Subject: Floor tracks with robot arm for college workshops

Dear design office,

We buy workshop equipment for the country's public technical colleges. In the next framework tender, each machining hall gets a small six-axis robot arm that travels on a floor track and loads three machine tools in a row. We expect to call off 120 a year. Bids above EUR 45,000 each are excluded. The control cabinet is a separate lot; its lead ends in a size 16B industrial plug.

The arm must carry 5 kg and reach 900 mm. The outer machines are 5.4 m apart. The carriage should travel at 1 m/s and return to a taught place within 0.2 mm. The chucks are 1 m above the floor and 750 mm from the track's centreline. Our grippers fit ISO 9409-1-31.5-4-M5 and need two air lines and eight signals.

The track and everything travelling on it, the arm apart, may occupy 9.5 m by 0.85 m. Floors are out of level by up to 10 mm. One end borders an aisle: there, a fixed end must stand at least 500 mm beyond the carriage and its covers at their furthest. If the control fails, the carriage may hit either end of its travel at full speed, and the track must hold it. Our doors and hoists handle single pieces up to 8 m and 800 kg.

The halls have metal chips and coolant mist, and the cells run ten hours a day. The colleges have no maintenance fitters, so nothing may depend on somebody remembering to lubricate it every week.

We take it that you have what machine builders usually have: assembly, turning, milling, sheet metal, welding and painting in house, and outside suppliers for castings, forgings, extrusions, mouldings, printed parts, gears, grinding, heat treatment and electronics.

Kind regards,
Equipment Procurement, Technical Colleges

# The design

**What a travelling arm asks of its track**

I expect the arm to weigh about 54 kg, and everything that travels about 140 kg. At 1 m/s that is ½ × 140 × 1² = 70 J into an end stop. With 5 kg at full reach, the shoulder must hold about 150 N m: 48 N m from the payload at the flange, the rest from the arm itself. Divided by g, that is a mass moment of 15.3 kg m. If the carriage accelerates at 5 m/s² with the arm stretched across the track, the arm's vertical axis feels 15.3 × 5 = 76 N m. So the travel sizes axis 1, and gravity sizes axis 2.

The same acceleration needs 140 × 5 = 700 N along the track. A ball screw over this length would whip at 1 m/s. A toothed belt is cheaper, but its free length, and so its stretch, changes with the carriage's position, which works against the 0.2 mm. I choose rack and pinion. The 30-tooth pinion advances 200 mm a turn at a pitch radius of 31.8 mm. A 2.4 N m, 750 W servo through a 10:1 planetary reducer gives 2.4 × 10 / 0.0318 = 754 N, or 710 N after losses, and its 3,000 rpm gives 1 m/s. Stopping in 40 mm takes 12.5 m/s², or 1,750 N, against a peak of 2,100 N.

**Eight metres of straight beam, through an eight-metre door**

An aluminium extrusion would save machining, but over 7 m and 20 K it grows 11 × 10⁻⁶ × 7,000 × 20 = 1.5 mm more than steel rails and racks pinned to it. I use a welded S235 beam: a 200 × 200 × 8 tube under a 304 × 20 top plate. The rails stand 180 apart, over the tube's side walls. With feet 1,720 apart, the carriage's 1,370 N bends the tube alone by FL³/48EI = 0.02 mm. The stretched arm adds 150 / 0.18 / 2 = 420 N to a guide block, which is little for size 25 guides rated at 26.5 kN.

In one piece the beam would be 8.33 m long and weigh about 810 kg, over both handling limits. I split it at 6 m. The long section, with its aisle-end plate, is 7.01 m and about 660 kg. Two 12 mm splice plates with twelve M8 screws each join the sections, and the short one has two feet of its own. Jack screws raise each foot by up to 15 mm over floor bars; beyond 7 mm, the hold-down screws must be 10 mm longer.

Welding bows a beam, so the seats for rails and rack are milled after welding and straightening. One rail and the rack lie against shoulders; the other rail is set parallel with a dial gauge. The rack comes in seven 1 m lengths of hardened, ground C45. Each is slid to pitch with a gauge rack, screwed down, drilled through and pinned. The reducer stands on a slotted plate, and a push screw sets the mesh.

**Chips, cables and the aisle**

Bellows fixed to the floor would have to fold over the full travel. I let two bellows, each 576 long, ride with the carriage on 20 mm rods. They cover the rails and rack next to the carriage, but the rest of both stays open to chips. A battery-driven lubricator feeds the four guide blocks and a felt pinion that greases the rack.

On the aisle side the top plate runs on for 1,010 mm to an upright steel wall. A third bellows fills the outer 580 mm of it so that nobody stands or stores things there. It has no rods, so it folds if pushed, and it is the same bonded set as the others, so it can replace a torn one.

The cables run in a drag chain beside the beam. Its 125 mm radius is ten times the thickest cable. At the far end its upper run spans about 3.3 m, near the 3.5 m it can carry unsupported; its maker must confirm this for our cables' weight. The cabinet's plug meets a closed box under the tray at the chain's fixed end.

**The arm, axis by axis**

I could set the links side by side, but then motors and cables stick out. Forked links keep the shoulder and elbow motors on their joints' axes. The reducer's output is screwed to one cheek, while the other lets motor and cables through. The price is that the reducer's own crossed roller bearing takes all the tilting load at shoulder and elbow.

All six reducers are strain wave units. With an efficiency of 0.65:
- Axis 1: 1.27 × 80 × 40/30 × 0.65 = 88 N m, against 76.
- Axis 2: rated 178 N m, against 150; the motor could give 187.
- Axis 3: rated 67 N m, against 49 × 0.533 = 26 from the payload and roughly as much from the links.
- Axes 4 and 5: rated 16 and 11 N m. A load centred 100 mm beyond the flange asks 49 × 0.182 = 8.9.
- Axis 6: 0.16 × 50 × 0.65 = 5.2 N m, against 3.9 for a load 80 mm off centre.

Belts drive axes 1, 4 and 5, which leaves the bores of 1 and 4 free for cables. At the wrist the cables pass a hollow stub on the side away from the reducer. Every motor has a brake and an absolute encoder.

**What 120 a year and the price ceiling allow**

Die-casting tools don't pay at this number, and milling the large links from solid wastes most of the block. The five large links are sand cast in A356, parted on their middle plane with 1.3° of draft, and machined mainly where they mate. The small wrist housing is milled. The arm's shaped covers are printed in PA12, since each shape would otherwise need its own mould. Plates, trays and sheet brackets are laser cut, so their outlines and slots cost little. One turned adapter serves both shoulder and elbow motors.

**Putting it together**

Floor bars go down first, then the beam sections, which are spliced and levelled; then rails, guide blocks, racks and carriage. The track drive is built on the bench and lowered in as a unit, and it lifts out the same way. The arm is built up from its base; the shoulder and elbow motors go in once their links are in place. Two 8 mm pins, one round and one diamond, locate it on the carriage. The chain, its cables and the bellows come last.

**Check against the brief**

- 5 kg at 900 mm: the drives suffice by calculation, and reach to the wrist centre is 901 mm. The stiffness of castings and joint bearings is to be tested.
- Travel 5.4 m: met, 6.08 m between the overtravel switches.
- 1 m/s: met by calculation.
- 0.2 mm: to be tested. Tooth play of 0.14 mm and 5 arcmin in the reducer add up to 0.19 mm on reversal, so places should be approached from one side.
- Chuck position: met. At 1 m height the wrist centre reaches 853 mm out.
- Gripper face, two air lines, eight signals: met, four M5 on 31.5, two 4 mm tubes and a ten-pole socket.
- 16B plug: the housing fits, but the arm's sockets alone have 54 poles; the insert has still to be laid out for them.
- Floor space: met, 8.56 × 0.74 m. The far bellows runs 220 mm past the beam, and the fence must allow for it.
- Aisle end: met, 615 mm when the buffer is touched and 595 when it is squeezed by 20. That plate has no foot and stands out 1,060 mm from the tube; a 90 kg person on its end bends it about 9 mm.
- Uneven floor: met, 15 mm.
- Pieces of 8 m and 800 kg: met, 7.01 m and about 660 kg for the long section.
- Full-speed impact: to be tested. I estimate 13 kN; the stop's upright then sees 13,000 × 14 / 3,333 = 55 MPa. That leaves out the drive, which may still push with 2,100 N: over 20 mm, 42 J on top of the 70. Force, buffer and screws must be recalculated for that first.
- Chips and mist: open. Rails and rack lie bare beyond the bellows, so a full-length cover or scrapers must be added, and then tested.
- Ten hours a day: not shown; the lives of reducers, belts and cables must be worked out from the loading cycle.
- Lubrication: automatic; the refill interval is to be tested. The encoder battery keeps the turn counts for two years without power, and must be changed before it runs out.
- EUR 45,000: not costed, which must be done before we bid. Sand castings, printed covers, laser-cut plates and the shared adapter serve it.

One more weakness is open: if axis 1 runs into its stop at full speed, the stop pin bends and must be renewed. The colleges have no fitters, so the stop needs a buffer for the 150 J of such a run, or the buyer must agree to the repair, which we have still to ask.

design.py (build123d, millimetres) builds the pieces and their assembly, and ends with product, the parts list, where each made piece names the folder of its shop programs. Its other words: bodies: what moves as one, the first standing still; joins: how the copies of a body hold; joints: a tree, each at 0 in the pose drawn; stops: copies that meet at the end of a range; loops: pins that close a linkage; couples: gears, screws, belts and cables; followers: pushed along until they touch; cables: drawn only; order: each copy with the way it comes from, and how far; show: about six seconds of the product at work; stands: false if it is held, hung or bolted down; mounted: what a wall, door or bench holds; pushed: stays until it is moved on; carries: the load of its use; yearly: how many are made in a year; spec: the ratings, loads, sizes and flows of such a product; drives: what moves each axis; tools: tool points with their payload; tolerances: datums, sizes and fits that matter, by piece. Part 1 of 5:

FILE: design.py
"""Rack-and-pinion floor track (seventh axis) carrying a 5 kg, 900 mm six-axis arm."""

import math
from collections import defaultdict, namedtuple
from functools import cache

from build123d import *


UP, DOWN, RIGHT, LEFT, FAR, NEAR = (0, 0, 1), (0, 0, -1), (1, 0, 0), (-1, 0, 0), (0, 1, 0), (0, -1, 0)
STANDING = (Align.CENTER, Align.CENTER, Align.MIN)
PITCH = {3: 0.5, 4: 0.7, 5: 0.8, 6: 1, 8: 1.25, 10: 1.5, 12: 1.75, 16: 2}
CLEAR = {3: 3.4, 4: 4.5, 5: 5.5, 6: 6.6, 8: 9, 10: 11, 12: 13.5, 16: 18}
CAP_HEAD = {3: (5.5, 2.5), 4: (7, 3), 5: (8.5, 4), 6: (10, 5), 8: (13, 6), 10: (16, 8), 12: (18, 10), 16: (24, 14)}  # head, key
BUTTON_HEAD = {3: (5.7, 1.65, 2), 4: (7.6, 2.2, 2.5), 5: (9.5, 2.75, 3), 6: (10.5, 3.3, 4), 8: (14, 4.4, 5)}  # head, height, key
HEXAGON = {4: (7, 2.8, 3.2), 5: (8, 3.5, 4.7), 6: (10, 4, 5.2), 8: (13, 5.3, 6.8), 16: (24, 10, 14.8)}  # across flats, head, nut
WASHER = {4: (4.3, 9, 0.8), 5: (5.3, 10, 1), 6: (6.4, 12, 1.6), 8: (8.4, 16, 1.6), 12: (13, 24, 2.5), 16: (17, 30, 3)}  # bore, outside, thickness
SPRING_WASHER = (4.1, 7.6, 0.9)  # DIN 127 B, M4, pressed flat
LUG_T, LUG_L, LUG_SLEEVE = 0.8, 18.3, 4.9  # M4 tubular cable lug
UNION_THREAD, UNION_ENDS, UNION_SOCKET = (10, 1), (-14, 14), 12  # bulkhead union for 4 mm tube
CLIP_D, CLIP_W, CLIP_T, CLIP_REACH = 18, 12, 1.4, 17  # P-clip
LEAD_IN = 0.5
EDGE_BREAK = 0.4  # open edges of castings, weldments and sheet that are neither chamfered nor tumbled are dressed as much by hand before coating
DIAMOND_PLAY = 0.04  # over the lands of a diamond pin, a quarter of its diameter wide: its hole may lie 0.08 nearer or further
DIAMOND_PRESS = 0.02  # its shank is ground this much over the reamed hole, to js6

# ---------------------------------------------------------------- beam and feet
TUBE, TUBE_WALL, TUBE_R, TUBE_Z = 200, 8, 16, 40
BEAM_START, BEAM_JOINT, BEAM_END = 50, 6000, 7320
TOP_W, TOP_T, TOP_L = 304, 20, 3000  # the seats and their holes are cut on the welded and straightened section
TOP_Z = TUBE_Z + TUBE
BEAM_TOP = TOP_Z + TOP_T
SEAT_W, SEAT_DEEP = 26, 2
SEAT_Z = BEAM_TOP - SEAT_DEEP
PARK_L, CAP_T = 1010, 6  # the parked bellows stands 35 clear of the carriage's when the buffer is touched
SPLICE_L, SPLICE_H, SPLICE_T = 500, 136, 12
SPLICE_COLUMNS, SPLICE_ROWS = (65, 190), (-48, 0, 48)
FOOT_FIRST, FOOT_PITCH = 310, 1720
FOOT_Y = sorted([FOOT_FIRST + FOOT_PITCH * k for k in range(5)] + [BEAM_JOINT + FOOT_FIRST])
JACK_L = 50  # from the floor's highest spot the other feet are raised by up to 15; past 7 their hold-down screws are 10 longer
FOOT_X, CROSS_L, CROSS_W, CROSS_T = 268, 600, 200, 15
BAR_L, BAR_W, BAR_T, ANCHOR_Y, JACK_Y = 360, 100, 20, 135, 65

# ---------------------------------------------------------------- guides and rack
RAIL_X, RAIL_W, RAIL_H, RAIL_L, RAIL_PITCH, RAIL_SINK = 90, 23, 22, 3660, 60, 9  # profile rail, size 25
BLOCK_H, BLOCK_W, BLOCK_L, BLOCK_HOLES = 36, 70, 84, (57, 45)  # flanged block, size 25
MODULE, HELIX, PRESSURE = 2, 19.5283, 20
RACK, RACK_L, RACK_TEETH, RACK_COUNT, RACK_BACK = 24, 1000, 150, 7, -35
RACK_PITCH, RACK_HOLE_X, RACK_DOWEL, RACK_SINK = 125, 8, 32, 7
RACK_GAP, RACK_PIN = 0.3, (6, 32)  # each length is slid to pitch with a gauge rack and screwed down; then the beam is drilled through it for two spring pins
TOOTH_PITCH = RACK_L / RACK_TEETH
PITCH_LINE = RACK_BACK + RACK - MODULE
PINION_TEETH, FELT_TEETH, BACKLASH = 30, 18, 0.14
PINION_R, FELT_R = (n * TOOTH_PITCH / (2 * math.pi) for n in (PINION_TEETH, FELT_TEETH))
PINION_Z, PINION_W, PINION_BORE, PINION_RECESS, PINION_KEY = 262, 38, 22, (32, 12), (6, 13.8)
TRAVEL = (-1800, 4400)  # from buffer to buffer
STOP_W, STOP_L, STOP_BASE, STOP_WALL, BUFFER, STRIKER_D, STRIKER_L, STRIKER_STUD = 50, 70, 28, 20, 30, 24, 85, 20  # for 70 J, 13 kN
STOP_X = 22

# ---------------------------------------------------------------- carriage
CARRIAGE_Y, CARRIAGE_L, CARRIAGE_W, CARRIAGE_T = 1996, 554, 366, 20
CARRIAGE_Z = SEAT_Z + BLOCK_H - SEAT_DEEP
CARRIAGE_TOP = CARRIAGE_Z + CARRIAGE_T
MOUNT_Z, BLOCK_SINK = CARRIAGE_T - 1, 10  # arm and drive stand on seats that are milled parallel to the blocks'
BUFFER_Z = CARRIAGE_Z + CARRIAGE_T / 2
DRIVE_X, DRIVE_Y, FELT_X, FELT_Y, ARM_Y = PITCH_LINE + PINION_R, 72, PITCH_LINE + FELT_R, 184, 429  # y from the plate's near end
BLOCK_Y, PINION_WINDOW = (124, 430), 80
DRIVE_PLATE, DRIVE_SLOTS = (144, 110, 12), (112, 84)
GEARBOX, GEARBOX_H, GEARBOX_PILOT, GEARBOX_PCD = 90, 115, 80, 100  # 90 frame planetary reducer
PUSH_X, PUSH_BLOCK = 102, (16, 50, 16)
OILER_AT = (-150, 500)
END_T, SKIRT_T, FRAME_T = 6, 3, 2
END_SCREW_X, SKIRT_SCREW_Y = (-100, -40, 60, 100), (30, 230, 380, 524)
SWITCHES = [(79, 228), (184, 213), (474, 228)]  # y on the carriage, height of the sensing face
SWITCH = (18, 30, 40)
CAM_W, CAM_REACH, CAM_LEG, CAM_T, CAM_SLOT, SWITCH_GAP = 80, 108, 40, 4, 10, 2.5
# The overtravel switches open 60 before the buffers, and stay open while these are squeezed; the carriage stops in 40 from full speed.
CAMS = [(y, z - SWITCH_GAP) for y, (_, z) in zip((295, 440, 6850), SWITCHES)]  # near end, home, far end
COVER_HALF, COVER_TOP, FRAME_TOP, FRAME_ARCH = 186, 377, 402, (115, 321)
FOLDS, FOLD_PITCH, FOLD_DEEP = 12, 48, 30
BELLOWS_L = FOLDS * FOLD_PITCH
FRAME_SCREWS = [(x, FRAME_TOP - 11) for x in (-153, -51, 51, 153)]
ROD_D, RODS = 20, [(-130, 330), (130, 330)]  # the bellows ride with the carriage, held open on two rods
GUARD_GAP = 3  # between the beam and the carriage's covers

# ---------------------------------------------------------------- tray and chain
TRAY_X, TRAY_Z, TRAY_W, TRAY_H, TRAY_T = 326, 123, 176, 56, 2
TRAY_Y, TRAY_L, TRAY_SHORT, TRAY_PITCH, TRAY_CHAMFER = 76, 1976, 1180, 2021, (105, 30)
TRAY_BRACKETS, TRAY_SCREW_X = (431, 988, 1545), (-58, 58)
BRACKET_BAR, POST_H, POST_HOLES, BRACKET_L = 20, 90, (36, 76), 292
LINK_PITCH, LINK_W, LINK_H, LINK_SIDE, LINK_BEND, LINKS = 67, 160, 64, 12, 30, 56
LINK_STOP, LINK_PLAY = 31, 0.1  # a hinge stops at radius 125, and backward when it is straight, so the upper run carries itself
CHAIN_Z = TRAY_Z + TRAY_T + LINK_H / 2
CHAIN_RISE = LINK_PITCH / math.sin(math.radians(LINK_BEND / 2))  # 8 more than the tightest loop needs
LOWER_LINKS = 34
UPPER_LINKS = LINKS - LOWER_LINKS - 180 // LINK_BEND
LINK_SCREW_X, LINK_PIN, ANCHOR_T = (-40, 40), 16, 14
CLAMP, CLAMP_SCREW_X = (134, 16, 28), (-61, 61)  # strain relief at both ends of the chain
# What the chain carries: diameter, colour and place across it
CHAINED = {"switch 1": (4, "grey", -50), "switch 2": (4, "grey", -43), "switch 3": (4, "grey", -36), "track power": (7, "black", -26), "track encoder": (6, "dark grey", -16),
           "earth": (3.5, "yellow", -8), "arm power": (12, "black", 4), "arm signals": (9, "dark grey", 19), "tool signals": (6, "grey", 31), "air 1": (4, "blue", 41), "air 2": (4, "blue", 49)}
SHELF_Y, SHELF_L, SHELF_Z, SHELF_T = 2026, 188, 500, 4
SHELF_FOOT, SHELF_X, SHELF_END, SHELF_SLOT_L = 138, 181, 420, 164
SHELF_SCREWS, SHELF_SLOTS, GUSSET_Y = [(150, y) for y in (20, 94, 168)], (14, 32), (50, 150)
GUSSET, GROMMET_AT, GROMMET_HOLE = (76, 160), (100, 425), 40
HANGER_W = 25
CHAIN_END_Y = SHELF_Y + SHELF_SLOTS[0]
CHAIN_START_Y = CHAIN_END_Y + (LOWER_LINKS - UPPER_LINKS) * LINK_PITCH
HANGER_H = SHELF_Z - SHELF_T - (CHAIN_Z + CHAIN_RISE + LINK_H / 2)
FEED_Y, FEED_BOX, FEED_WALL, FEED_MID = CHAIN_START_Y + 110, (-65, 65, -32, 62), 6, -33  # closed junction box under the tray
FEED_WINDOW, FEED_SCREWS = (86, 35), (103, 32)  # panel cut-out and M4 holes of heavy-duty connector size 16B, for the housing and for the entry plate
ENTRY_T, ENTRY_SPREAD, FEED_FLANGE_T, FEED_INSERT = 5, 0.8, 5, 18

# ---------------------------------------------------------------- arm
SHOULDER_Z, LOWER_L, ELBOW_OFFSET, FOREARM_L, WRIST_L = 399, 448, 42, 451, 82
SHOULDER_ANGLE, ELBOW_ANGLE = -22, 26.5  # forward is positive

# Strain wave units: flange, its thickness, bolt circle and screws; body and its depth behind the seat; output face, its
# height, bolt circle and screws; bore; input end, its distance behind the seat and its screws. Inside
Unit = namedtuple("Unit", "name ratio od ft pcd n m body depth outd outz opcd on om bore ind inz ipcd im grams")
UNIT = {
    1: Unit("hollow unit 32, 118 N m", 80, 147, 11, 132, 12, 5, 115, 32.5, 97, 25, 72, 12, 5, 36, 54, 39.5, 45, 4, (2950, 900, 400)),
    2: Unit("keyed high-torque unit 32, 178 N m", 120, 135, 11, 124, 12, 5, 110, 32.5, 97, 25, 72, 12, 6, 14, 0, 32, 0, 0, (2300, 700, 250)),
    3: Unit("keyed unit 25, 67 N m", 100, 115, 9, 102, 12, 4, 90, 27.5, 76, 21, 57, 8, 6, 14, 0, 27, 0, 0, (1150, 350, 120)),
    4: Unit("hollow unit 17, 16 N m", 50, 84, 7, 74, 8, 3, 64, 28.5, 54, 20, 40, 8, 3, 19, 32, 35.5, 25.5, 3, (680, 200, 120)),
    5: Unit("flat unit 17, 11 N m", 50, 70, 4, 62, 8, 3, 54, 3, 40, 12, 27, 8, 3, 19, 32, 4, 25.5, 3, (160, 70, 22)),
    6: Unit("flat unit 14, 5.4 N m", 50, 58, 4, 52, 4, 3, 38, 9, 36, 10, 30, 4, 3, 8, 0, 8.5, 0, 0, (130, 50, 18)),
}
ADAPTER_D, ADAPTER_T, ADAPTER_PILOT, ADAPTER_PCD = 106, 12, 60, 80
# Dowels that clock each reducer's output and housing to their links: diameter and length. That of housing 4 is also its stop, and two centre the nose of axis 6
CLOCK_PIN = {1: (4, 16), 2: (4, 16), 3: (4, 16), 4: (3, 12), 5: (3, 8), 6: (3, 12)}
HOUSING_PIN = CLOCK_PIN | {4: (4, 20), 6: (3, 26)}
# Diamond pins leave the centring to the pilots: those of these housings, and those of these outputs, each with the link that it is pressed into
DIAMOND_HOUSINGS, DIAMOND_OUTPUTS = (1, 2, 3), {1: "Swing", 2: "Swing", 3: "Lower arm", 4: "Forearm", 6: "Tool flange"}

# Servos with brake and absolute encoder: square, length, flange, pilot, bolt circle, screw, shaft and its length, sockets behind the flange.
Servo = namedtuple("Servo", "name side length ft pilot pcd m shaft shaft_l sockets grams")
TRACK_SERVO = Servo("750 W 2.4 N m", 80, 181, 8, 70, 90, 5, 19, 35, None, (3100, 700))
SHOULDER_SERVO = Servo("750 W 2.4 N m, short", 80, 125, 8, 70, 90, 5, 14, 26, (90, 118), (2350, 550))
MAIN_SERVO = Servo("400 W 1.27 N m, flat", 80, 90, 8, 70, 90, 5, 14, 26, (16, 44), (1650, 350))
WRIST_SERVO = Servo("100 W 0.32 N m", 40, 100, 5, 30, 46, 3, 8, 17, (38, 56), (520, 100))
FLANGE_SERVO = Servo("50 W 0.16 N m, flying leads", 40, 80, 5, 30, 46, 3, 8, 17, (38, 56), (390, 70))
LEAD_PLUG = (9, 26)  # in-line plugs of these leads, which pass the bore of axis 5 one at a time; that of the encoder doesn't mate with that of the power
ELBOW_BUNDLE = 14  # the loom, where it is tied to the flat of motor 3

# Round-tooth belts: pitch, width, teeth of belt, motor pulley and reducer pulley; pulley width; motor pulley's hub.
Belt = namedtuple("Belt", "pitch width teeth small large face hub")
BELT = {1: Belt(5, 9, 70, 30, 40, 13, 8), 4: Belt(3, 6, 59, 24, 40, 9, 4.5), 5: Belt(3, 6, 94, 24, 40, 9, 4.5)}

# Side outlines of the links, as a band round circles (x, z, radius); a negative radius is a hollow.
BASE_FOOT, BASE_FOOT_T, BASE_BOLTS, BASE_H, BASE_R, BASE_BACK = 210, 22, 176, 215, (102, 110), 162
BOX_HALF, J1_SEAT, J1_PLATE_T = 72, 194, 5
FLOOR_COVER = [(-80, -76, 10), (92, -76, 10), (92, -63, 2), (152, -63, 10), (152, 63, 10), (92, 63, 2), (92, 76, 10), (-80, 76, 10)]
FLOOR_RECESS, PANEL_T = 5, 3
# Stop of axis 1: the swing's lug meets the bush at 171 degrees. The bush takes the drive's peak; a run at full speed (150 J) bends the pin 6 at 25 kN, and it is renewed.
STOP_R, STOP_PIN, STOP_COLLAR, STOP_BUSH, STOP_LUG = 132, (16, 30), 3, (22, 16), (-135, -100, 246)
LUG_FLANK = [(-98, 20), (-138, 6.5)]
# Polyurethane buffers, met 1 to 2 degrees past each limit of axes 2 and 3: diameter, height, stud and its length
SHOULDER_BUFFER, ELBOW_BUFFER = (30, 36, 8, 10), (15, 12, 5, 6)
# Stop of axis 4: a pin in the forearm carries a loose ring round until its lug meets the housing's pin, at 271.5 degrees each way. It holds the drive's peak, 920 N
RING_SLOT, RING_D, RING_T, RING_PLAY, RING_PIN, RING_PIN_OUT = 270, 77, 7.6, 0.2, (4, 12), 3.8
SWING_Z, SWING_ROOF, SWING_GAP, SWING_WEB, SWING_FACE, SWING_LEDGE = 217, 270, 54, 66, 92, 257
SWING_CHEEK = [(0, SHOULDER_Z, 82), (-66, 245, 20), (66, 245, 20)]
SWING_COVER = [(0, SHOULDER_Z, 76), (-38, 284, 26), (38, 284, 26)]
SWING_SCREWS = [(0, 469), (-62, 431), (62, 431), (-66, 360), (66, 360), (-57.5, 284), (57.5, 284)]
LID_D, LID_T, LID_OPENING = 104, 4, 84
SWING_BLEND, MOTOR_DRUM = 10, (61, 144)
FACED_R = {2: 84, 3: 79}  # cheeks and hubs are faced this far out, for the seals' lips and the link's way in
EQUIPMENT_X, EQUIPMENT_Z = 80, (128, 258)
LOWER_HALF, LOWER_GAP, LOWER_WEB, LOWER_FACE = 52, 58, 68, 86
LOWER_SIDE = [(0, 0, 77), (-122, 290, 200), (0, LOWER_L, 77), (-6, 385, 70), (-112, 212, -100), (-44, 112, -30)]
LOWER_COVER = [(0, LOWER_L, 69), (-6, 385, 62), (6, 268, 20), (49, 268, 20)]
LOWER_FORK = [(-20, 200, 0), (-4, 303, 14), (58, 299, 30), (110, 262, 0), (110, 560, 0), (-110, 560, 0), (-110, 200, 0)]
LOWER_COVER_Y = {-1: 102, 1: 118}  # board side, cable side
LOWER_SCREWS = [(0, 511), (-61, 464), (61, 464), (63, 380), (63, 308), (58, 258), (-3, 259), (-58, 364)]
BOARD, BOARD_AT, BOARD_HOLES, BOARD_Y = (72, 60, 1.6), (14, 362), (64, 52), 73
ENCODER_PLUGS, BUS_PLUG, BATTERY_PLUG = [(x, y) for y in (-22, -10) for x in (-16, 0, 16)], (0, 6), (30, -12)
BATTERY, BATTERY_AT, BATTERY_EARS = (52, 29, 15), (18, 312), (-30, 30)
HOUSING_HALF, HOUSING_NOSE, HOUSING_WALL, HOOD_X, HOOD_Z, HOOD_R, J4_SEAT = 56, -290, 6, -212, 72, 14, -273
HOUSING_SIDE = [(8, 10, 79), (11, 50, 67), (-125, -283, 400), (-320, 66, 27), (-320, 13, 26), (-78, -71, -29)]
HOOD_SCREWS = [(x, s * y) for x, y in ((-103, 46), (0, 46), (66, 28)) for s in (-1, 1)]
HOOD_RIB, TOP_PAD = (-128, -62, 37, 98), (-222, 8, 28, 116)  # the rib's ends, half span and soffit; the pad's middle, half length, half width and top
J4_MOTOR_Y, J4_PAD, J4_BRACKET_HALF, BRACKET_T = -24, -17, 21, 3
FOREARM_ROOT, FOREARM_GAP, FOREARM_WEB, FOREARM_FACE = FOREARM_L + HOUSING_NOSE - 1, 30, 36, 44
FOREARM_SIDE = [(0, 0, 47), (180, -42, 15), (180, 42, 15)]
FOREARM_SCREWS = [(x, s * z) for x, z in ((-29, 29), (66, 44), (150, 49)) for s in (-1, 1)]
FORK_X, FORK_WALL, FORK_HOLE, USER_PAD = 53, 7, 48, 57
FORK_HALF = [(FORK_X, 12, 10), (70, 33, 5), (70, 80), (-80, 80)]  # the wrist's nose folds back into this
WRIST_R, WRIST_HALF, WRIST_NOSE, J6_SEAT, TOOL_T = 45, 29, -47, -64, 8
WRIST_POCKET = (42, 8, 81)  # square, corner radius, depth
FOREARM_COVER_Y, BLISTER_Y = 57, 69


# ================================================================ features
def facing(point, z_dir, x_dir=None):
    """A place at a point with its z axis along a direction."""
    return Plane(point, x_dir or (FAR if z_dir[0] else RIGHT), z_dir).location


def ring(place, pcd, count, start=0):
    """Points on a bolt circle."""
    turns = [math.radians(start + 360 * k / count) for k in range(count)]
    return [tuple((place * Pos(pcd / 2 * math.cos(t), pcd / 2 * math.sin(t))).position) for t in turns]


def corners(size, at):
    """The four points of a level rectangle."""
    return [(at[0] + i * size[0] / 2, at[1] + j * size[1] / 2, at[2]) for i in (-1, 1) for j in (-1, 1)]


def shape(points):
    """A face through corners (x, y) or (x, y, radius)."""
    face = Face(Wire.make_polygon([p[:2] for p in points]))
    for p in points:
        if p[2:] and p[2]:
            face = face.fillet_2d(p[2], [face.vertices().sort_by_distance((*p[:2], 0))[0]])
    return face


def oblong(x0, x1, y0, y1, r=0):
    return shape([(x0, y0, r), (x1, y0, r), (x1, y1, r), (x0, y1, r)])


def band(circles, inset=0):
    """The face inside a band that runs anticlockwise round circles."""
    runs = []
    for (x0, y0, r0), (x1, y1, r1) in zip(circles, circles[1:] + circles[:1]):
        turn = math.atan2(y1 - y0, x1 - x0) - math.acos((r0 - r1) / math.hypot(x1 - x0, y1 - y0))
        out = Vector(math.cos(turn), math.sin(turn))
        runs.append(Edge.make_line(Vector(x0, y0) + out * (r0 - inset), Vector(x1, y1) + out * (r1 - inset)))
    return Face(Wire([e for a, b in zip(runs, runs[1:] + runs[:1]) for e in (a, Edge.make_tangent_arc(a @ 1, a % 1, b @ 0))]))


def boxed(x0, x1, z0, z1, r):
    """The circles of a rectangle with round corners."""
    return [(x0 + r, z0 + r, r), (x1 - r, z0 + r, r), (x1 - r, z1 - r, r), (x0 + r, z1 - r, r)]


def slab(circles, rows, mode=Mode.ADD):
    """Lofts a side outline across the link through rows (y, inset)."""
    loft([Plane.XZ.offset(-y) * band(circles, inset) for y, inset in rows], ruled=True, mode=mode)


def drafted(half, *outer):
    """Rows with 1.3 degrees of draft each way from the parting, and further rows outside them."""
    rows = [(half, half * math.tan(math.radians(1.3))), *outer]
    return [(-y, inset) for y, inset in rows[::-1]] + [(0, 0)] + rows


def along_x(face, x0, x1, mode=Mode.ADD):
    extrude(Plane.YZ.offset(x0) * face, x1 - x0, dir=RIGHT, mode=mode)


def along_y(face, y0, y1, mode=Mode.ADD):
    extrude(Plane.XZ.offset(-y0) * face, y1 - y0, dir=FAR, mode=mode)


def along_z(face, z0, z1, mode=Mode.ADD):
    extrude(Plane.XY.offset(z0) * face, z1 - z0, dir=UP, mode=mode)


def rounds(d, length, points, way=UP, mode=Mode.ADD):
    """Cylinders that start at points and run along a direction."""
    with Locations([facing(p, way) for p in points]):
        Cylinder(d / 2, length, align=STANDING, mode=mode)


def disc(d, z0, z1, mode=Mode.ADD):
    rounds(d, z1 - z0, [(0, 0, z0)], UP, mode)


def turned(profile, mode=Mode.ADD):
    """Revolves corners (radius, z) about z."""
    revolve(Plane.XZ * shape(profile), Axis.Z, mode=mode)


def break_edges(plate):
    """Chamfers round the faces of a plate's top and underside."""
    levels = plate.faces().filter_by(Plane.XY).group_by(Axis.Z)
    chamfer([edge for face in levels[0] + levels[-1] for edge in face.outer_wire().edges()], EDGE_BREAK)


def hexagon(flats):
    return shape([(flats / math.sqrt(3) * math.cos(k * math.pi / 3), flats / math.sqrt(3) * math.sin(k * math.pi / 3)) for k in range(6)])


# A pattern of machined holes. Kinds: drill, tap, ream, sink (flat recess), seat (close bore with a lead-in); fine: a fine thread's pitch.
Holes = namedtuple("Holes", "kind d depth points way blind fine", defaults=(DOWN, False, 0))


def pitch_of(h):
    return h.fine or PITCH[h.d]


def pilot(h):
    """Diameter and depth of the drilling under a tapped or reamed hole."""
    if h.kind == "tap":
        return round(h.d - pitch_of(h) + 0.01, 1), h.depth + 3 * pitch_of(h)
    return (round(h.d - (0.2 if h.d <= 13 else 0.5), 1), h.depth + 1.5) if h.kind == "ream" else (h.d, h.depth)


def holes(patterns):
    for h in patterns.values():
        r = h.d / 2
        profile = [(0, 0), (r + LEAD_IN, 0), (r, LEAD_IN), (r, h.depth)] if h.kind == "seat" else [(0, 0), (r, 0), (r, h.depth)]
        if h.blind:
            d, depth = pilot(h)
            profile += [(d / 2, h.depth), (d / 2, depth)] * (d < h.d) + [(0, depth + 0.3 * d)]
        else:
            profile += [(0, h.depth)]
        with Locations([facing(p, h.way) for p in h.points]):
            add(Solid.revolve(Plane.XZ * shape(profile), 360, Axis.Z), mode=Mode.SUBTRACT)


def moved(points, way, by):
    return [tuple(Vector(p) + Vector(way) * by) for p in points]


def sides(points, y):
    """Points (x, z) of a side outline, at y."""
    return [(x, y, z) for x, z in points]


# ================================================================ standard parts
def socket(key, top, depth):
    along_z(hexagon(key), top - depth, top, Mode.SUBTRACT)


@cache
def make_cap_screw(d, length):
    head, key = CAP_HEAD[d]
    with BuildPart() as screw:
        turned([(0, -length), (0.4 * d, -length), (d / 2, 0.1 * d - length), (d / 2, 0), (head / 2, 0), (head / 2, 0.9 * d), (0.45 * head, d), (0, d)])
        socket(key, d, 0.55 * d)
    return screw.part


@cache
def make_button_screw(d, length):
    head, high, key = BUTTON_HEAD[d]
    with BuildPart() as screw:
        turned([(0, -length), (d / 2, -length), (d / 2, 0), (head / 2, 0), (head / 2, 0.15 * high), (0.41 * head, 0.7 * high, 0.5 * d), (0.24 * head, high), (0, high)])
        socket(key, high, 0.6 * high)
    return screw.part


@cache
def make_hex_bolt(d, length):
    with BuildPart() as bolt:
        along_z(hexagon(HEXAGON[d][0]), 0, HEXAGON[d][1])
        disc(d, -length, 0)
    return bolt.part


@cache
def make_nut(d):
    with BuildPart() as nut:
        along_z(hexagon(HEXAGON[d][0]), 0, HEXAGON[d][2])
        Hole(d / 2)
    return nut.part


@cache
def make_ring(bore, outside, length):
    with BuildPart() as tube:
        disc(outside, 0, length)
        Hole(bore / 2)
    return tube.part


def make_washer(d):
    return make_ring(*WASHER[d])


@cache
def make_earth_lug():
    """The wire leaves along +x."""
    with BuildPart() as lug:
        disc(8.5, 0, LUG_T)
        along_z(oblong(0, 9, -1.7, 1.7), 0, LUG_T)
        rounds(LUG_SLEEVE, 10.5, [(LUG_L, 0, LUG_SLEEVE / 2 + 0.05)], LEFT)
        Hole(2.15)
    return lug.part


@cache
def make_set_screw(d, length):
    with BuildPart() as screw:
        turned([(0, -length), (0.38 * d, -length), (d / 2, 0.12 * d - length), (d / 2, 0), (0, 0)])
        socket(d / 2, 0, 2)
    return screw.part


@cache
def make_dowel(d, length):
    with BuildPart() as pin:
        disc(d, 0, length)
        chamfer(pin.edges().filter_by(GeomType.CIRCLE), 0.4)
    return pin.part


@cache
def make_diamond_pin(d, length):
    """The round shank is pressed in; the nose, from z = 0, bears on two lands along y and is relieved along x."""
    nose, half = length / 2 + LEAD_IN, [(0.11 * d, -d / 2), (0.38 * d, 0), (0.11 * d, d / 2)]
    with BuildPart() as pin:
        add(make_dowel(d - DIAMOND_PLAY, length))
        along_z(shape(half + [(-x, -y) for x, y in half]), 0, length, Mode.INTERSECT)
        with Locations((0, 0, nose)):
            add(make_dowel(d + DIAMOND_PRESS, length - nose))
    return pin.part


def make_spring_pin(d, length):
    with BuildPart() as pin:
        add(make_dowel(d, length))
        Hole(0.3 * d)
    return pin.part


def make_air_fitting():
    """Bulkhead union: a tube is pushed into each end."""
    inner, outer = UNION_ENDS
    with BuildPart() as union:
        disc(UNION_THREAD[0], inner, 0)
        along_z(hexagon(12), 0, 5)
        disc(9.5, 5, outer)
        disc(4, inner, inner + UNION_SOCKET, Mode.SUBTRACT)
        disc(4, outer - UNION_SOCKET, outer, Mode.SUBTRACT)
        Hole(1.3)
    return union.part


def make_blanked_fitting():
    with BuildPart() as fitting:
        disc(5, -3.5, 0)
        along_z(hexagon(10), 0, 10)
        disc(9, 10, 16)
    return fitting.part


def union_holes(depth, points, way=DOWN):
    return Holes("tap", UNION_THREAD[0], depth, points, way, fine=UNION_THREAD[1])


def make_loom_clip():
    """The screw is at the origin; the loom runs along y, on the -x side."""
    r = CLIP_D / 2 + CLIP_T
    with BuildPart() as clip:
        along_z(shape([(-CLIP_REACH, -CLIP_W / 2), (6, -CLIP_W / 2, 4), (6, CLIP_W / 2, 4), (-CLIP_REACH, CLIP_W / 2)]), 0, 2 * CLIP_T)
        rounds(2 * r - 0.1, CLIP_W, [(-CLIP_REACH, -CLIP_W / 2, r)], FAR)
        rounds(CLIP_D, CLIP_W, [(-CLIP_REACH, -CLIP_W / 2, r)], FAR, Mode.SUBTRACT)
        Hole(2.65)
    return clip.part


# ================================================================ beam
def splice_holes(y):
    return [(y + way * column, row) for way in (-1, 1) for column in SPLICE_COLUMNS for row in SPLICE_ROWS]


TRAY_STARTS = [TRAY_Y + k * TRAY_PITCH for k in range(4)]
POST_Y = [y + step for y in TRAY_STARTS for step in TRAY_BRACKETS if y + step < BEAM_END]
POST_Z, TUBE_MID = TRAY_Z - BRACKET_BAR, TUBE_Z + TUBE / 2
CAM_SCREWS = [(y, 12 - CAM_LEG) for y in (-25, 25)]
BEAM_EARTH = (FEED_Y - 60, 90)
SECTIONS = {"long": (BEAM_START + CAP_T, BEAM_JOINT), "short": (BEAM_JOINT, BEAM_END - CAP_T)}


def tube_holes(y0, y1):
    inside = lambda points, x: [(x, y, z) for y, z in points if y0 < y < y1]
    splices = splice_holes(BEAM_START) + splice_holes(BEAM_JOINT)  # the near end is ready for a further section
    return {
        "splice, tray side": Holes("tap", 8, TUBE_WALL, inside(splices, TUBE / 2), LEFT),
        "splice, work side": Holes("tap", 8, TUBE_WALL, inside(splices, -TUBE / 2), RIGHT),
        "tray brackets": Holes("tap", 6, TUBE_WALL, inside([(y, POST_Z + z - TUBE_MID) for y in POST_Y for z in POST_HOLES], TUBE / 2), LEFT),
        "switch cams": Holes("tap", 5, TUBE_WALL, inside([(y + u, z + v - TUBE_MID) for y, z in CAMS for u, v in CAM_SCREWS], TUBE / 2), LEFT),
        "earth": Holes("tap", 4, TUBE_WALL, inside([(BEAM_EARTH[0], BEAM_EARTH[1] - TUBE_MID)], TUBE / 2), LEFT),
    }


def beam_tube(y0, y1):
    out, inner = TUBE / 2, TUBE / 2 - TUBE_WALL
    with BuildPart() as tube:
        along_y(oblong(-out, out, -out, out, TUBE_R), y0, y1)
        along_y(oblong(-inner, inner, -inner, inner, TUBE_R - TUBE_WALL), y0, y1, Mode.SUBTRACT)
        holes({name: h for name, h in tube_holes(y0, y1).items() if h.points})
    return tube.part


def make_beam_long():
    return beam_tube(*SECTIONS["long"])


def make_beam_short():
    return beam_tube(*SECTIONS["short"])


STOP_Y = (CARRIAGE_Y - END_T - STRIKER_L + TRAVEL[0] - BUFFER, CARRIAGE_Y + CARRIAGE_L + END_T + STRIKER_L + TRAVEL[1] + BUFFER)
STOP_PLACES = (Pos(STOP_X, STOP_Y[0], BEAM_TOP), Pos(STOP_X, STOP_Y[1], BEAM_TOP) * Rot(0, 0, 180))
STOP_SCREWS = corners((28, 24), (0, -46, STOP_BASE))
# The tray side rail and the rack lie against their shoulders; the other rail has room each way, and is set parallel with a dial gauge.
SEATS = [RAIL_X - RAIL_W / 2, -RAIL_X - SEAT_W / 2, RACK_BACK]


def top_plate_holes(length, start, stop):
    steps = lambda pitch: [pitch * (k + 0.5) for k in range(length // pitch)]
    stop_screws = [(STOP_PLACES[stop] * Pos(p)).position for p in STOP_SCREWS]
    pins = [y + step for y in range(0, length, RACK_L) for step in (RACK_DOWEL, RACK_L - RACK_DOWEL)]
    under_rack = lambda row: [(RACK_BACK + RACK_HOLE_X, y, TOP_T - SEAT_DEEP) for y in row if start + y < RACK_COUNT * RACK_L]
    return {
        "rails": Holes("tap", 6, 11, [(x, y, TOP_T - SEAT_DEEP) for x in (-RAIL_X, RAIL_X) for y in steps(RAIL_PITCH)], DOWN, True),
        "rack": Holes("tap", 6, 11, under_rack(steps(RACK_PITCH)), DOWN, True),
        "rack pins": Holes("drill", RACK_PIN[0], 12, under_rack(pins), DOWN, True),
        "end stop": Holes("tap", 10, TOP_T, [(p.X, p.Y - start, TOP_T) for p in stop_screws]),
    }


def top_plate(length, start, stop):
    with BuildPart() as plate:
        along_z(oblong(-TOP_W / 2, TOP_W / 2, 0, length), 0, TOP_T)
        for x in SEATS:
            along_z(oblong(x, x + SEAT_W, 0, length), TOP_T - SEAT_DEEP, TOP_T, Mode.SUBTRACT)
        break_edges(plate)
        holes(top_plate_holes(length, start, stop))
    return plate.part


@cache
def make_top_plate():
    return top_plate(TOP_L, 0, 0)


def make_top_plate_short():
    return top_plate(BEAM_END - BEAM_JOINT, BEAM_JOINT, 1)


PARKING_HOLES = {"end wall": Holes("tap", 6, 14, [(x, -PARK_L, TOP_T / 2) for x in (-100, 0, 100)], FAR, True),
                 "clamping holes": Holes("drill", CLEAR[6], TOP_T, [(0, y, TOP_T) for y in (-900, -480)])}  # under the parked bellows


def make_parking_plate():
    with BuildPart() as plate:
        along_z(oblong(-TOP_W / 2, TOP_W / 2, -PARK_L, 0), 0, TOP_T)
        for x in SEATS[:2]:  # the rails' seats run on over it
            along_z(oblong(x, x + SEAT_W, -PARK_L, 0), TOP_T - SEAT_DEEP, TOP_T, Mode.SUBTRACT)
        break_edges(plate)
        holes(PARKING_HOLES)
    return plate.part


@cache
def make_beam_cap():
    with BuildPart() as cap:
        with BuildSketch():
            RectangleRounded(TUBE - CAP_T, TUBE - CAP_T, TUBE_R - CAP_T / 2)
            with GridLocations(24, 24, 2, 2):  # vents
                Circle(4, mode=Mode.SUBTRACT)
        extrude(amount=CAP_T)
    return cap.part


SPLICE_HOLES = {"screws": Holes("drill", CLEAR[8], SPLICE_T, [(y, z, SPLICE_T) for y, z in splice_holes(0)])}


@cache
def make_splice_plate():
    with BuildPart() as plate:
        with BuildSketch():
            RectangleRounded(SPLICE_L, SPLICE_H, 6)
        extrude(amount=SPLICE_T)
        holes(SPLICE_HOLES)
    return plate.part


CROSS_HOLES = {"jack screws": Holes("tap", 16, CROSS_T, corners((2 * FOOT_X, 2 * JACK_Y), (0, 0, CROSS_T)))}
BAR_HOLES = {"hold-down screw": Holes("tap", 16, BAR_T, [(0, 0, BAR_T)])}


@cache
def make_cross_plate():
    with BuildPart() as plate:
        with BuildSketch():
            RectangleRounded(CROSS_L, CROSS_W, 12)
            with GridLocations(2 * FOOT_X, 0, 2, 1):
                SlotOverall(26, CLEAR[16], mode=Mode.SUBTRACT)
        extrude(amount=CROSS_T)
        holes(CROSS_HOLES)
    return plate.part


@cache
def make_floor_bar():
    with BuildPart() as bar:
        with BuildSketch():
            RectangleRounded(BAR_W, BAR_L, 25)
            with GridLocations(0, 2 * ANCHOR_Y, 1, 2):  # M16 chemical anchors, set on site
                Circle(10, mode=Mode.SUBTRACT)
        extrude(amount=BAR_T)
        holes(BAR_HOLES)
    return bar.part


STOP_HOLES = {"base screws": Holes("drill", CLEAR[10], STOP_BASE, STOP_SCREWS), "buffer": Holes("tap", 8, STOP_WALL, [(0, 0, BUFFER_Z - BEAM_TOP)], NEAR)}
STOP_H = BUFFER_Z - BEAM_TOP + 16
STOP_FACE = [(-STOP_W / 2, 0), (STOP_W / 2, 0), (STOP_W / 2, STOP_H, 20), (-STOP_W / 2, STOP_H, 20)]


@cache
def make_end_stop():
    with BuildPart() as stop:
        along_y(shape(STOP_FACE), -STOP_WALL, 0)
        along_z(oblong(-STOP_W / 2, STOP_W / 2, -STOP_L, 0), 0, STOP_BASE)
        holes(STOP_HOLES)
    return stop.part


@cache
def make_buffer(d, height, m, stud_l):
    with BuildPart() as buffer:
        turned([(0, -stud_l), (m / 2, -stud_l), (m / 2, 0), (d / 2, 0), (d / 2 - d / 15, height, d / 6), (0, height)])
    return buffer.part


# ================================================================ guides, rack and pinion
def rail_section(play=0):
    w, n, h = RAIL_W / 2 + play, 8.3 + play, RAIL_H + play
    half = [(w, -play), (w, 10), (n, 12.8), (n, 15), (w, 17.6), (w, h - 1), (w - 1, h)]
    return shape(half + [(-x, z) for x, z in half[::-1]])


RAIL_SCREWS = [(0, RAIL_PITCH * (k + 0.5), RAIL_H - RAIL_SINK) for k in range(RAIL_L // RAIL_PITCH)]
BLOCK_THREADS = {"load": Holes("tap", 8, 14, corners(BLOCK_HOLES, (0, 0, BLOCK_H)))}


@cache
def make_rail():
    with BuildPart() as rail:
        along_y(rail_section(), 0, RAIL_L)
        rounds(11, RAIL_SINK, RAIL_SCREWS, UP, Mode.SUBTRACT)
        rounds(7, RAIL_H, RAIL_SCREWS, DOWN, Mode.SUBTRACT)
    return rail.part


@cache
def make_runner_block():
    with BuildPart() as block:
        along_y(oblong(-23.5, 23.5, 5.5, BLOCK_H), -29, 29)
        along_y(oblong(-BLOCK_W / 2, BLOCK_W / 2, BLOCK_H - 14, BLOCK_H), -29, 29)
        along_y(oblong(-22.5, 22.5, 5.5, BLOCK_H - 2.5), -BLOCK_L / 2, BLOCK_L / 2)  # end caps with seals
        rounds(6, 9, [(0, BLOCK_L / 2, 28)], FAR)  # grease port
        along_y(rail_section(0.05), -BLOCK_L, BLOCK_L, Mode.SUBTRACT)
        holes(BLOCK_THREADS)
    return block.part


FLANK = math.tan(math.radians(PRESSURE)) / math.cos(math.radians(HELIX))  # slope of a flank across the axis
SLANT = math.tan(math.radians(HELIX))
RACK_SCREWS = [(RACK_HOLE_X, RACK_PITCH * (k + 0.5), RACK) for k in range(RACK_L // RACK_PITCH)]
RACK_HOLES = {
    "screws": Holes("drill", 7, RACK, RACK_SCREWS),
    "screw heads": Holes("sink", 11, RACK_SINK, RACK_SCREWS),
    "pins": Holes("drill", RACK_PIN[0], RACK, [(RACK_HOLE_X, y, RACK) for y in (RACK_DOWEL, RACK_L - RACK_DOWEL)]),
}


@cache
def make_rack():
    half = [(RACK - MODULE + x, TOOTH_PITCH / 4 + x * FLANK) for x in (-1.25 * MODULE, 1.1 * MODULE)]
    gap = Solid.extrude(shape(half + [(x, -y) for x, y in half[::-1]]), (0, RACK * SLANT, RACK))
    with BuildPart() as rack:
        along_z(oblong(0, RACK, RACK_GAP / 2, RACK_L - RACK_GAP / 2), 0, RACK)
        holes(RACK_HOLES)
        with Locations([(0, k * TOOTH_PITCH - RACK / 2 * SLANT) for k in range(RACK_TEETH + 1)]):
            add(gap, mode=Mode.SUBTRACT)
    return rack.part


def helical_teeth(count, width, backlash):
    """A left-hand involute wheel with a tooth on +x at z = 0."""
    r = count * TOOTH_PITCH / (2 * math.pi)
    base, root, tip = r * math.cos(math.atan(FLANK)), r - 1.25 * MODULE, r + MODULE
    involute = lambda radius: math.tan(a := math.acos(min(base / radius, 1))) - a
    half = lambda radius: (TOOTH_PITCH / 2 - backlash) / (2 * r) + involute(r) - involute(radius)
    at = lambda radius, k, side: Vector(radius, 0).rotate(Axis.Z, 360 * k / count + side * math.degrees(half(radius)))
    edges = []
    for k in range(count):
        edges += [Edge.make_three_point_arc(at(r, k, side), at((r + end) / 2, k, side), at(end, k, side)) for side in (-1, 1) for end in (root, tip)]
        edges += [Edge.make_line(at(tip, k, -1), at(tip, k, 1)), Edge.make_line(at(root, k, 1), at(root, k + 1, -1))]
    return Solid.extrude_linear_with_rotation(Face(Wire(edges)), (0, 0, 0), (0, 0, width), -math.degrees(width * SLANT / r))


PINION_FACE, PINION_HUB = 24, 40


def make_pinion():
    with BuildPart() as pinion:
        add(helical_teeth(PINION_TEETH, PINION_FACE, BACKLASH))
        disc(PINION_HUB, PINION_FACE, PINION_W)
        disc(PINION_BORE, 0, PINION_W, Mode.SUBTRACT)
        disc(PINION_RECESS[0], 0, PINION_RECESS[1], Mode.SUBTRACT)
        along_z(oblong(0, PINION_KEY[1], -PINION_KEY[0] / 2, PINION_KEY[0] / 2), 0, PINION_W, Mode.SUBTRACT)  # DIN 6885 keyway
    return pinion.part


def make_pinion_washer():
    with BuildPart() as washer:
        disc(PINION_RECESS[0] - 2, 0, 3)
        Hole(CLEAR[8] / 2)
    return washer.part


FELT_Z, FELT_W = 265, 17


def make_felt_pinion():
    with BuildPart() as felt:
        add(helical_teeth(FELT_TEETH, FELT_W, 0.2))
        Hole(6.05)
    return felt.part


def make_felt_axle():
    shoulder = CARRIAGE_Z - FELT_Z
    with BuildPart() as axle:
        disc(20, -2.2, -0.2)
        disc(12, -0.2, shoulder)
        along_z(hexagon(17), FELT_W + 0.2, shoulder)
        disc(10, shoulder, shoulder + CARRIAGE_T - 2)
        disc(7, shoulder, shoulder + CARRIAGE_T + 8)  # tube spigot
        disc(3, FELT_W / 2, shoulder + 40, Mode.SUBTRACT)
        rounds(2, 14, [(-7, 0, FELT_W / 2 + 2)], RIGHT, Mode.SUBTRACT)
    return axle.part


# ================================================================ carriage
BLOCKS = [(x, y) for x in (-RAIL_X, RAIL_X) for y in BLOCK_Y]
BLOCK_SCREWS = [p for x, y in BLOCKS for p in corners(BLOCK_HOLES, (x, y, CARRIAGE_T))]
BLOCK_SEATS = [(x - BLOCK_W / 2 - (x < 0), x + BLOCK_W / 2 + 1) for x in (-RAIL_X, RAIL_X)]  # the tray side row lies against its shoulder
BASE_DOWELS, BASE_PIN = [(0, -92), (0, 92)], (8, 20)  # a round pin places the arm and a diamond pin clocks it
PUSH_SCREWS, OILER_SCREWS = [(0, -17), (0, 17)], [(0, -32), (0, 32)]
MOUNT_SEATS = {"arm seat": (-113, 168, ARM_Y - 111, ARM_Y + 111, 11), "drive seat": (-59, PUSH_X + 14, DRIVE_Y - 61, DRIVE_Y + 61, 11)}
CARRIAGE_HOLES = {
    "block screws": Holes("drill", CLEAR[8], CARRIAGE_T, BLOCK_SCREWS),
    "block screw heads": Holes("sink", 14, BLOCK_SINK, BLOCK_SCREWS),
    "arm bolts": Holes("tap", 12, MOUNT_Z, corners((BASE_BOLTS, BASE_BOLTS), (0, ARM_Y, MOUNT_Z))),
    "arm dowels": Holes("ream", BASE_PIN[0], BASE_PIN[1] / 2, [(x, ARM_Y + y, MOUNT_Z) for x, y in BASE_DOWELS], DOWN, True),
    "drive plate": Holes("tap", 8, MOUNT_Z, corners(DRIVE_SLOTS, (DRIVE_X, DRIVE_Y, MOUNT_Z))),
    "chain bracket": Holes("tap", 8, CARRIAGE_T, [(x, SHELF_Y - CARRIAGE_Y + y, CARRIAGE_T) for x, y in SHELF_SCREWS]),
    "push block": Holes("tap", 6, MOUNT_Z, [(PUSH_X + x, DRIVE_Y + y, MOUNT_Z) for x, y in PUSH_SCREWS]),
    "lubricator": Holes("tap", 6, CARRIAGE_T, [(OILER_AT[0] + x, OILER_AT[1] + y, CARRIAGE_T) for x, y in OILER_SCREWS]),
    "felt pinion": Holes("tap", 10, CARRIAGE_T, [(FELT_X, FELT_Y, CARRIAGE_T)]),
    "earth": Holes("tap", 4, 8, [(150, 260, CARRIAGE_T)], DOWN, True),
    "grease tubes": Holes("drill", 14, CARRIAGE_T, [(OILER_AT[0], 280, CARRIAGE_T)]),
    "near end plate": Holes("tap", 6, 13, [(x, 0, CARRIAGE_T / 2) for x in END_SCREW_X], FAR, True),
    "far end plate": Holes("tap", 6, 13, [(x, CARRIAGE_L, CARRIAGE_T / 2) for x in END_SCREW_X], NEAR, True),
    "near striker": Holes("tap", 10, 17, [(STOP_X, 0, CARRIAGE_T / 2)], FAR, True),
    "far striker": Holes("tap", 10, 17, [(STOP_X, CARRIAGE_L, CARRIAGE_T / 2)], NEAR, True),
    "work side skirt": Holes("tap", 5, 11, [(-CARRIAGE_W / 2, CARRIAGE_L - y, CARRIAGE_T / 2) for y in SKIRT_SCREW_Y], RIGHT, True),
    "tray side skirt": Holes("tap", 5, 11, [(CARRIAGE_W / 2, y, CARRIAGE_T / 2) for y in SKIRT_SCREW_Y], LEFT, True),
}


def make_carriage_plate():
    with BuildPart() as plate:
        along_z(oblong(-CARRIAGE_W / 2, CARRIAGE_W / 2, 0, CARRIAGE_L), 0, CARRIAGE_T)
        rounds(PINION_WINDOW, CARRIAGE_T, [(DRIVE_X, DRIVE_Y, 0)], UP, Mode.SUBTRACT)  # the pinion passes here
        for x0, x1 in BLOCK_SEATS:
            along_z(oblong(x0, x1, 0, CARRIAGE_L), 0, SEAT_DEEP, Mode.SUBTRACT)
        for seat in MOUNT_SEATS.values():
            along_z(oblong(*seat), MOUNT_Z, CARRIAGE_T, Mode.SUBTRACT)
        holes(CARRIAGE_HOLES)
        dowels = CARRIAGE_HOLES["arm dowels"]
        rounds(dowels.d, pilot(dowels)[1], dowels.points, DOWN, Mode.SUBTRACT)  # reamed to the bottom
    return plate.part


GEARBOX_SCREWS = ring(Pos(), GEARBOX_PCD, 4, 45)
DRIVE_PLATE_HOLES = {
    "reducer pilot": Holes("seat", GEARBOX_PILOT, DRIVE_PLATE[2], [(0, 0, DRIVE_PLATE[2])]),
    "reducer screws": Holes("drill", CLEAR[6], DRIVE_PLATE[2], GEARBOX_SCREWS, UP),
    "screw heads": Holes("sink", 11, 6.5, GEARBOX_SCREWS, UP),
}


def make_drive_plate():
    with BuildPart() as plate:
        with BuildSketch():
            RectangleRounded(*DRIVE_PLATE[:2], 5)
            with GridLocations(*DRIVE_SLOTS, 2, 2):  # slots set the mesh
                SlotOverall(13, CLEAR[8], mode=Mode.SUBTRACT)
        extrude(amount=DRIVE_PLATE[2])
        holes(DRIVE_PLATE_HOLES)
    return plate.part


PUSH_Z = 8
PUSH_HOLES = {"screws": Holes("drill", CLEAR[6], PUSH_BLOCK[2], [(x, y, PUSH_BLOCK[2]) for x, y in PUSH_SCREWS]),
              "push screw": Holes("tap", 6, PUSH_BLOCK[0], [(PUSH_BLOCK[0] / 2, 0, PUSH_Z)], LEFT)}


def make_push_block():
    with BuildPart() as block:
        Box(*PUSH_BLOCK, align=STANDING)
        holes(PUSH_HOLES)
    return block.part


GEARBOX_Z = CARRIAGE_Z + MOUNT_Z + DRIVE_PLATE[2]
SHAFT_END = PINION_Z + PINION_RECESS[1] + 0.5 - GEARBOX_Z
GEARBOX_THREADS = {"plate": Holes("tap", 6, 14, GEARBOX_SCREWS, UP), "motor": Holes("tap", 5, 10, ring(Pos(0, 0, GEARBOX_H), TRACK_SERVO.pcd, 4, 45))}
GEARBOX_SHAFT_THREADS = {"end screw": Holes("tap", 8, 20, [(0, 0, SHAFT_END)], UP)}


def keyed(d, z0, z1, play=0, mode=Mode.ADD):
    """A shaft end with its DIN 6885 key on +x, or the bore for one."""
    key, proud = {8: (3, 1.2), 14: (5, 2), 19: (6, 2.5), 22: (6, 2.5)}[d]
    disc(d - play, z0, z1, mode)
    along_z(oblong(0, d / 2 + proud + (0.2 if mode == Mode.SUBTRACT else 0), (play - key) / 2, (key - play) / 2), z0, z1, mode)

def make_gearbox_housing():
    with BuildPart() as housing:
        along_z(oblong(-GEARBOX / 2, GEARBOX / 2, -GEARBOX / 2, GEARBOX / 2, 5), 0, 74)
        disc(GEARBOX_PILOT - 0.03, -8, 0)
        disc(76, 74, GEARBOX_H - 10)
        along_z(oblong(-40, 40, -40, 40, 5), GEARBOX_H - 10, GEARBOX_H)  # motor adapter
        disc(TRACK_SERVO.pilot, GEARBOX_H - 4, GEARBOX_H, Mode.SUBTRACT)
        disc(30.1, -8, GEARBOX_H, Mode.SUBTRACT)
        disc(56, 10, 66, Mode.SUBTRACT)  # room of the planet carrier
        holes(GEARBOX_THREADS)
    return housing.part


def make_gearbox_output():
    shoulder = PINION_Z + PINION_W - GEARBOX_Z
    with BuildPart() as shaft:
        keyed(PINION_BORE, SHAFT_END, shoulder, 0.02)
        disc(30, shoulder, 20)
        disc(54, 10.2, 58)  # planet carrier
        holes(GEARBOX_SHAFT_THREADS)
    return shaft.part


def make_gearbox_input():
    with BuildPart() as hub:
        disc(36, 58.3, 65.8)
        disc(30, 60, GEARBOX_H - 5)
        keyed(TRACK_SERVO.shaft, GEARBOX_H - 38, GEARBOX_H, mode=Mode.SUBTRACT)
    return hub.part


def servo_case(s):
    half, bolts = s.side / 2, ring(Pos(0, 0, -s.ft), s.pcd, 4, 45)
    relief = bolts[0][0] - CAP_HEAD[s.m][0] / 2 - 0.6
    with BuildPart() as case:
        along_z(oblong(-half, half, -half, half, 0.17 * s.side), -s.length, 0)
        for turn in range(0, 360, 90):  # corner reliefs for the screws
            along_z(Rot(0, 0, turn) * oblong(relief, s.side, relief, s.side, 0.7 * s.m), -s.length, -s.ft, Mode.SUBTRACT)
        disc(s.pilot - 0.03, 0, 2.5)
        rounds(CLEAR[s.m], s.ft, bolts, UP, Mode.SUBTRACT)
        disc(s.shaft + 0.1, -10, 3, Mode.SUBTRACT)
        disc(half + 1, -0.6 * s.length, -10, Mode.SUBTRACT)
    return case.part


def servo_rotor(s):
    with BuildPart() as rotor:
        disc(s.side / 2, 0.2 - 0.6 * s.length, -10.2)
        disc(s.shaft - 0.02, -11, 4)
        keyed(s.shaft, 4, s.shaft_l, 0.02)
    return rotor.part


PIGTAILS = {"encoder": (-166, -138, 106, 44, 18), "power": (-42, -42, 84, 28, 14)}  # root, end, reach, plug length and diameter


def make_track_servo():
    with BuildPart() as case:
        add(servo_case(TRACK_SERVO))
        along_x(oblong(-14, 14, -178, -154, 3), 38, 50)  # outlet housings
        along_x(oblong(-14, 14, -112, -72, 3), 38, 50)
        along_x(oblong(-8, 8, -134, -110, 3), 38, 47)
        for root, end, reach, length, d in PIGTAILS.values():
            lead = Edge.make_spline([Vector(39, 0, root), Vector(reach + 1, 0, end)], [Vector(RIGHT), Vector(RIGHT)])
            sweep(Plane((39, 0, root), z_dir=RIGHT) * Face(Wire.make_circle(3)), lead)
            rounds(d - 4, length, [(reach, 0, end)], RIGHT)
            rounds(d, length / 2, [(reach + length / 4, 0, end)], RIGHT)
    return case.part


def make_track_rotor():
    return servo_rotor(TRACK_SERVO)


def make_lubricator():
    with BuildPart() as unit:
        along_z(oblong(-24, 24, -40, 40, 4), 0, 20)  # distributor with five outlets
        turned([(0, 20), (12, 20), (24, 34), (24, 110, 5), (0, 110)])  # 125 ml cartridge
        rounds(7, 8, [(x, -40, 14) for x in range(-16, 17, 8)], NEAR)
        rounds(CLEAR[6], 20, [(x, y, 0) for x, y in OILER_SCREWS], UP, Mode.SUBTRACT)
    return unit.part


STRIKER_HOLES = {"tommy bar": Holes("drill", 6, STRIKER_D, [(-STRIKER_D / 2, 0, STRIKER_L - 20)], RIGHT)}


@cache
def make_striker():
    r = STRIKER_D / 2
    with BuildPart() as striker:
        turned([(0, -STRIKER_STUD), (4, -STRIKER_STUD), (5, 1 - STRIKER_STUD), (5, -3), (3.9, -3), (3.9, 0), (r, 0), (r, STRIKER_L - 1), (r - 1, STRIKER_L), (0, STRIKER_L)])
        holes(STRIKER_HOLES)
    return striker.part


# ---------------------------------------------------------------- covers: drawn upright, at their height over the floor
def frame_outline(top, arch=None):
    """An upturned U that clears the top plate and the guides."""
    half = [(COVER_HALF, TOP_Z), (COVER_HALF, top - 9), (COVER_HALF - 9, top)]
    if arch:
        half = [(FRAME_ARCH[0], arch), (FRAME_ARCH[0], BEAM_TOP + GUARD_GAP), (TOP_W / 2 + GUARD_GAP, BEAM_TOP + GUARD_GAP), (TOP_W / 2 + GUARD_GAP, TOP_Z)] + half
    return shape(half + [(-x, z) for x, z in half[::-1]])


def pierced(d, points, thickness):
    rounds(d, thickness, [(x, y, 0) for x, y in points], UP, Mode.SUBTRACT)


END_PLATE_HOLES = {"bellows frame": Holes("tap", 5, END_T, [(x, z, END_T) for x, z in FRAME_SCREWS])}


@cache
def make_end_plate():
    with BuildPart() as plate:
        along_z(frame_outline(FRAME_TOP), 0, END_T)
        for x, width, top in ((0, TOP_W, BEAM_TOP), (-RAIL_X, RAIL_W, SEAT_Z + RAIL_H), (RAIL_X, RAIL_W, SEAT_Z + RAIL_H), (RACK_BACK + RACK / 2, RACK, SEAT_Z + RACK)):
            along_z(oblong(x - width / 2 - GUARD_GAP, x + width / 2 + GUARD_GAP, TOP_Z - 1, top + GUARD_GAP), 0, END_T, Mode.SUBTRACT)  # keeps fingers and chips from the pinion
        pierced(CLEAR[6], [(x, BUFFER_Z) for x in END_SCREW_X], END_T)
        pierced(CLEAR[8], RODS, END_T)
        pierced(CLEAR[10], [(STOP_X, BUFFER_Z)], END_T)
        holes(END_PLATE_HOLES)
    return plate.part


END_WALL_HOLES = {6: [(x, TOP_Z + z) for x, _, z in PARKING_HOLES["end wall"].points], 8: [(x, z - GUARD_GAP) for x, z in RODS]}


def make_end_wall():
    with BuildPart() as wall:
        along_z(frame_outline(COVER_TOP), 0, END_T)
        break_edges(wall)
        for m, points in END_WALL_HOLES.items():
            pierced(CLEAR[m], points, END_T)
    return wall.part


@cache
def make_inner_frame():
    with BuildPart() as frame:
        along_z(frame_outline(FRAME_TOP, FRAME_ARCH[1]), 0, FRAME_T)
        with BuildSketch():
            with Locations(FRAME_SCREWS):
                SlotOverall(11, CLEAR[5], rotation=90)
        extrude(amount=FRAME_T, mode=Mode.SUBTRACT)
        pierced(CLEAR[8], RODS, FRAME_T)
    return frame.part


@cache
def make_outer_frame():
    with BuildPart() as frame:
        along_z(frame_outline(COVER_TOP, FRAME_ARCH[1]), 0, FRAME_T)
        pierced(CLEAR[8], RODS, FRAME_T)
    return frame.part


@cache
def make_bellows():
    def fold(inset, corner, wall=2.5):
        x, z = COVER_HALF - inset, COVER_TOP - inset
        outer = [(x, TOP_Z), (x, z - corner), (x - corner, z)]
        inner = [(x - wall, TOP_Z), (x - wall, z - corner - 1), (x - corner - 1, z - wall)]
        return shape(outer + [(-u, v) for u, v in outer[::-1] + inner] + inner[::-1])

    with BuildPart() as bellows:
        loft([Pos(0, 0, k * FOLD_PITCH / 2) * (fold(0, 40) if k % 2 else fold(FOLD_DEEP - 2, 3)) for k in range(2 * FOLDS + 1)], ruled=True)
        for z in (0, BELLOWS_L - 1):  # PVC end stiffeners
            along_z(frame_outline(COVER_TOP, FRAME_ARCH[1]), z, z + 1)
        pierced(ROD_D + 1, RODS, BELLOWS_L)
    return bellows.part


ROD_HOLES = {"one end": Holes("tap", 8, 15, [(0, 0, 0)], UP, True), "other end": Holes("tap", 8, 15, [(0, 0, BELLOWS_L)], DOWN, True)}


@cache
def make_stay_rod():
    with BuildPart() as rod:
        disc(ROD_D, 0, BELLOWS_L)
        holes(ROD_HOLES)
    return rod.part


SWITCH_SCREWS = [(y, SWITCH[2] - 5) for y in (-10, 10)]
SKIRT_HOLES = {"switches": Holes("tap", 3, SKIRT_T, [(y + u, z + v, SKIRT_T) for y, z in SWITCHES for u, v in SWITCH_SCREWS])}


SKIRT_LIP = (CARRIAGE_W - TOP_W) / 2 - GUARD_GAP  # folded in to the beam's edge


@cache
def make_skirt():
    t = SKIRT_T
    with BuildPart() as skirt:
        along_x(shape([(CARRIAGE_TOP, 0), (CARRIAGE_TOP, t), (TOP_Z, t, 2 * t), (TOP_Z, -SKIRT_LIP), (TOP_Z + t, -SKIRT_LIP), (TOP_Z + t, 0, t)]), 0, CARRIAGE_L)
        pierced(CLEAR[5], [(y, BUFFER_Z) for y in SKIRT_SCREW_Y], SKIRT_T)
        holes(SKIRT_HOLES)
    return skirt.part


@cache
def make_proximity_switch():
    with BuildPart() as switch:
        along_z(oblong(0, SWITCH[0], -SWITCH[1] / 2, SWITCH[1] / 2, 1.5), 0, SWITCH[2])
        rounds(6, 10, [(SWITCH[0] / 2, 0, SWITCH[2])])  # cable outlet
        rounds(CLEAR[3], SWITCH[0], [(0, y, z) for y, z in SWITCH_SCREWS], RIGHT, Mode.SUBTRACT)
    return switch.part


@cache
def make_switch_cam():
    t = CAM_T
    with BuildPart() as cam:
        along_y(shape([(0, -CAM_LEG), (t, -CAM_LEG), (t, -t, t), (CAM_REACH, -t), (CAM_REACH, 0), (0, 0, 2 * t)]), -CAM_W / 2, CAM_W / 2)
        with BuildSketch(Plane.YZ):
            with Locations(CAM_SCREWS):  # slots set the gap to the switch
                SlotOverall(CAM_SLOT, CLEAR[5], rotation=90)
        extrude(amount=t, mode=Mode.SUBTRACT)
    return cam.part


# ================================================================ tray and chain
POST_SCREWS = [(BRACKET_BAR, 0, z) for z in POST_HOLES]
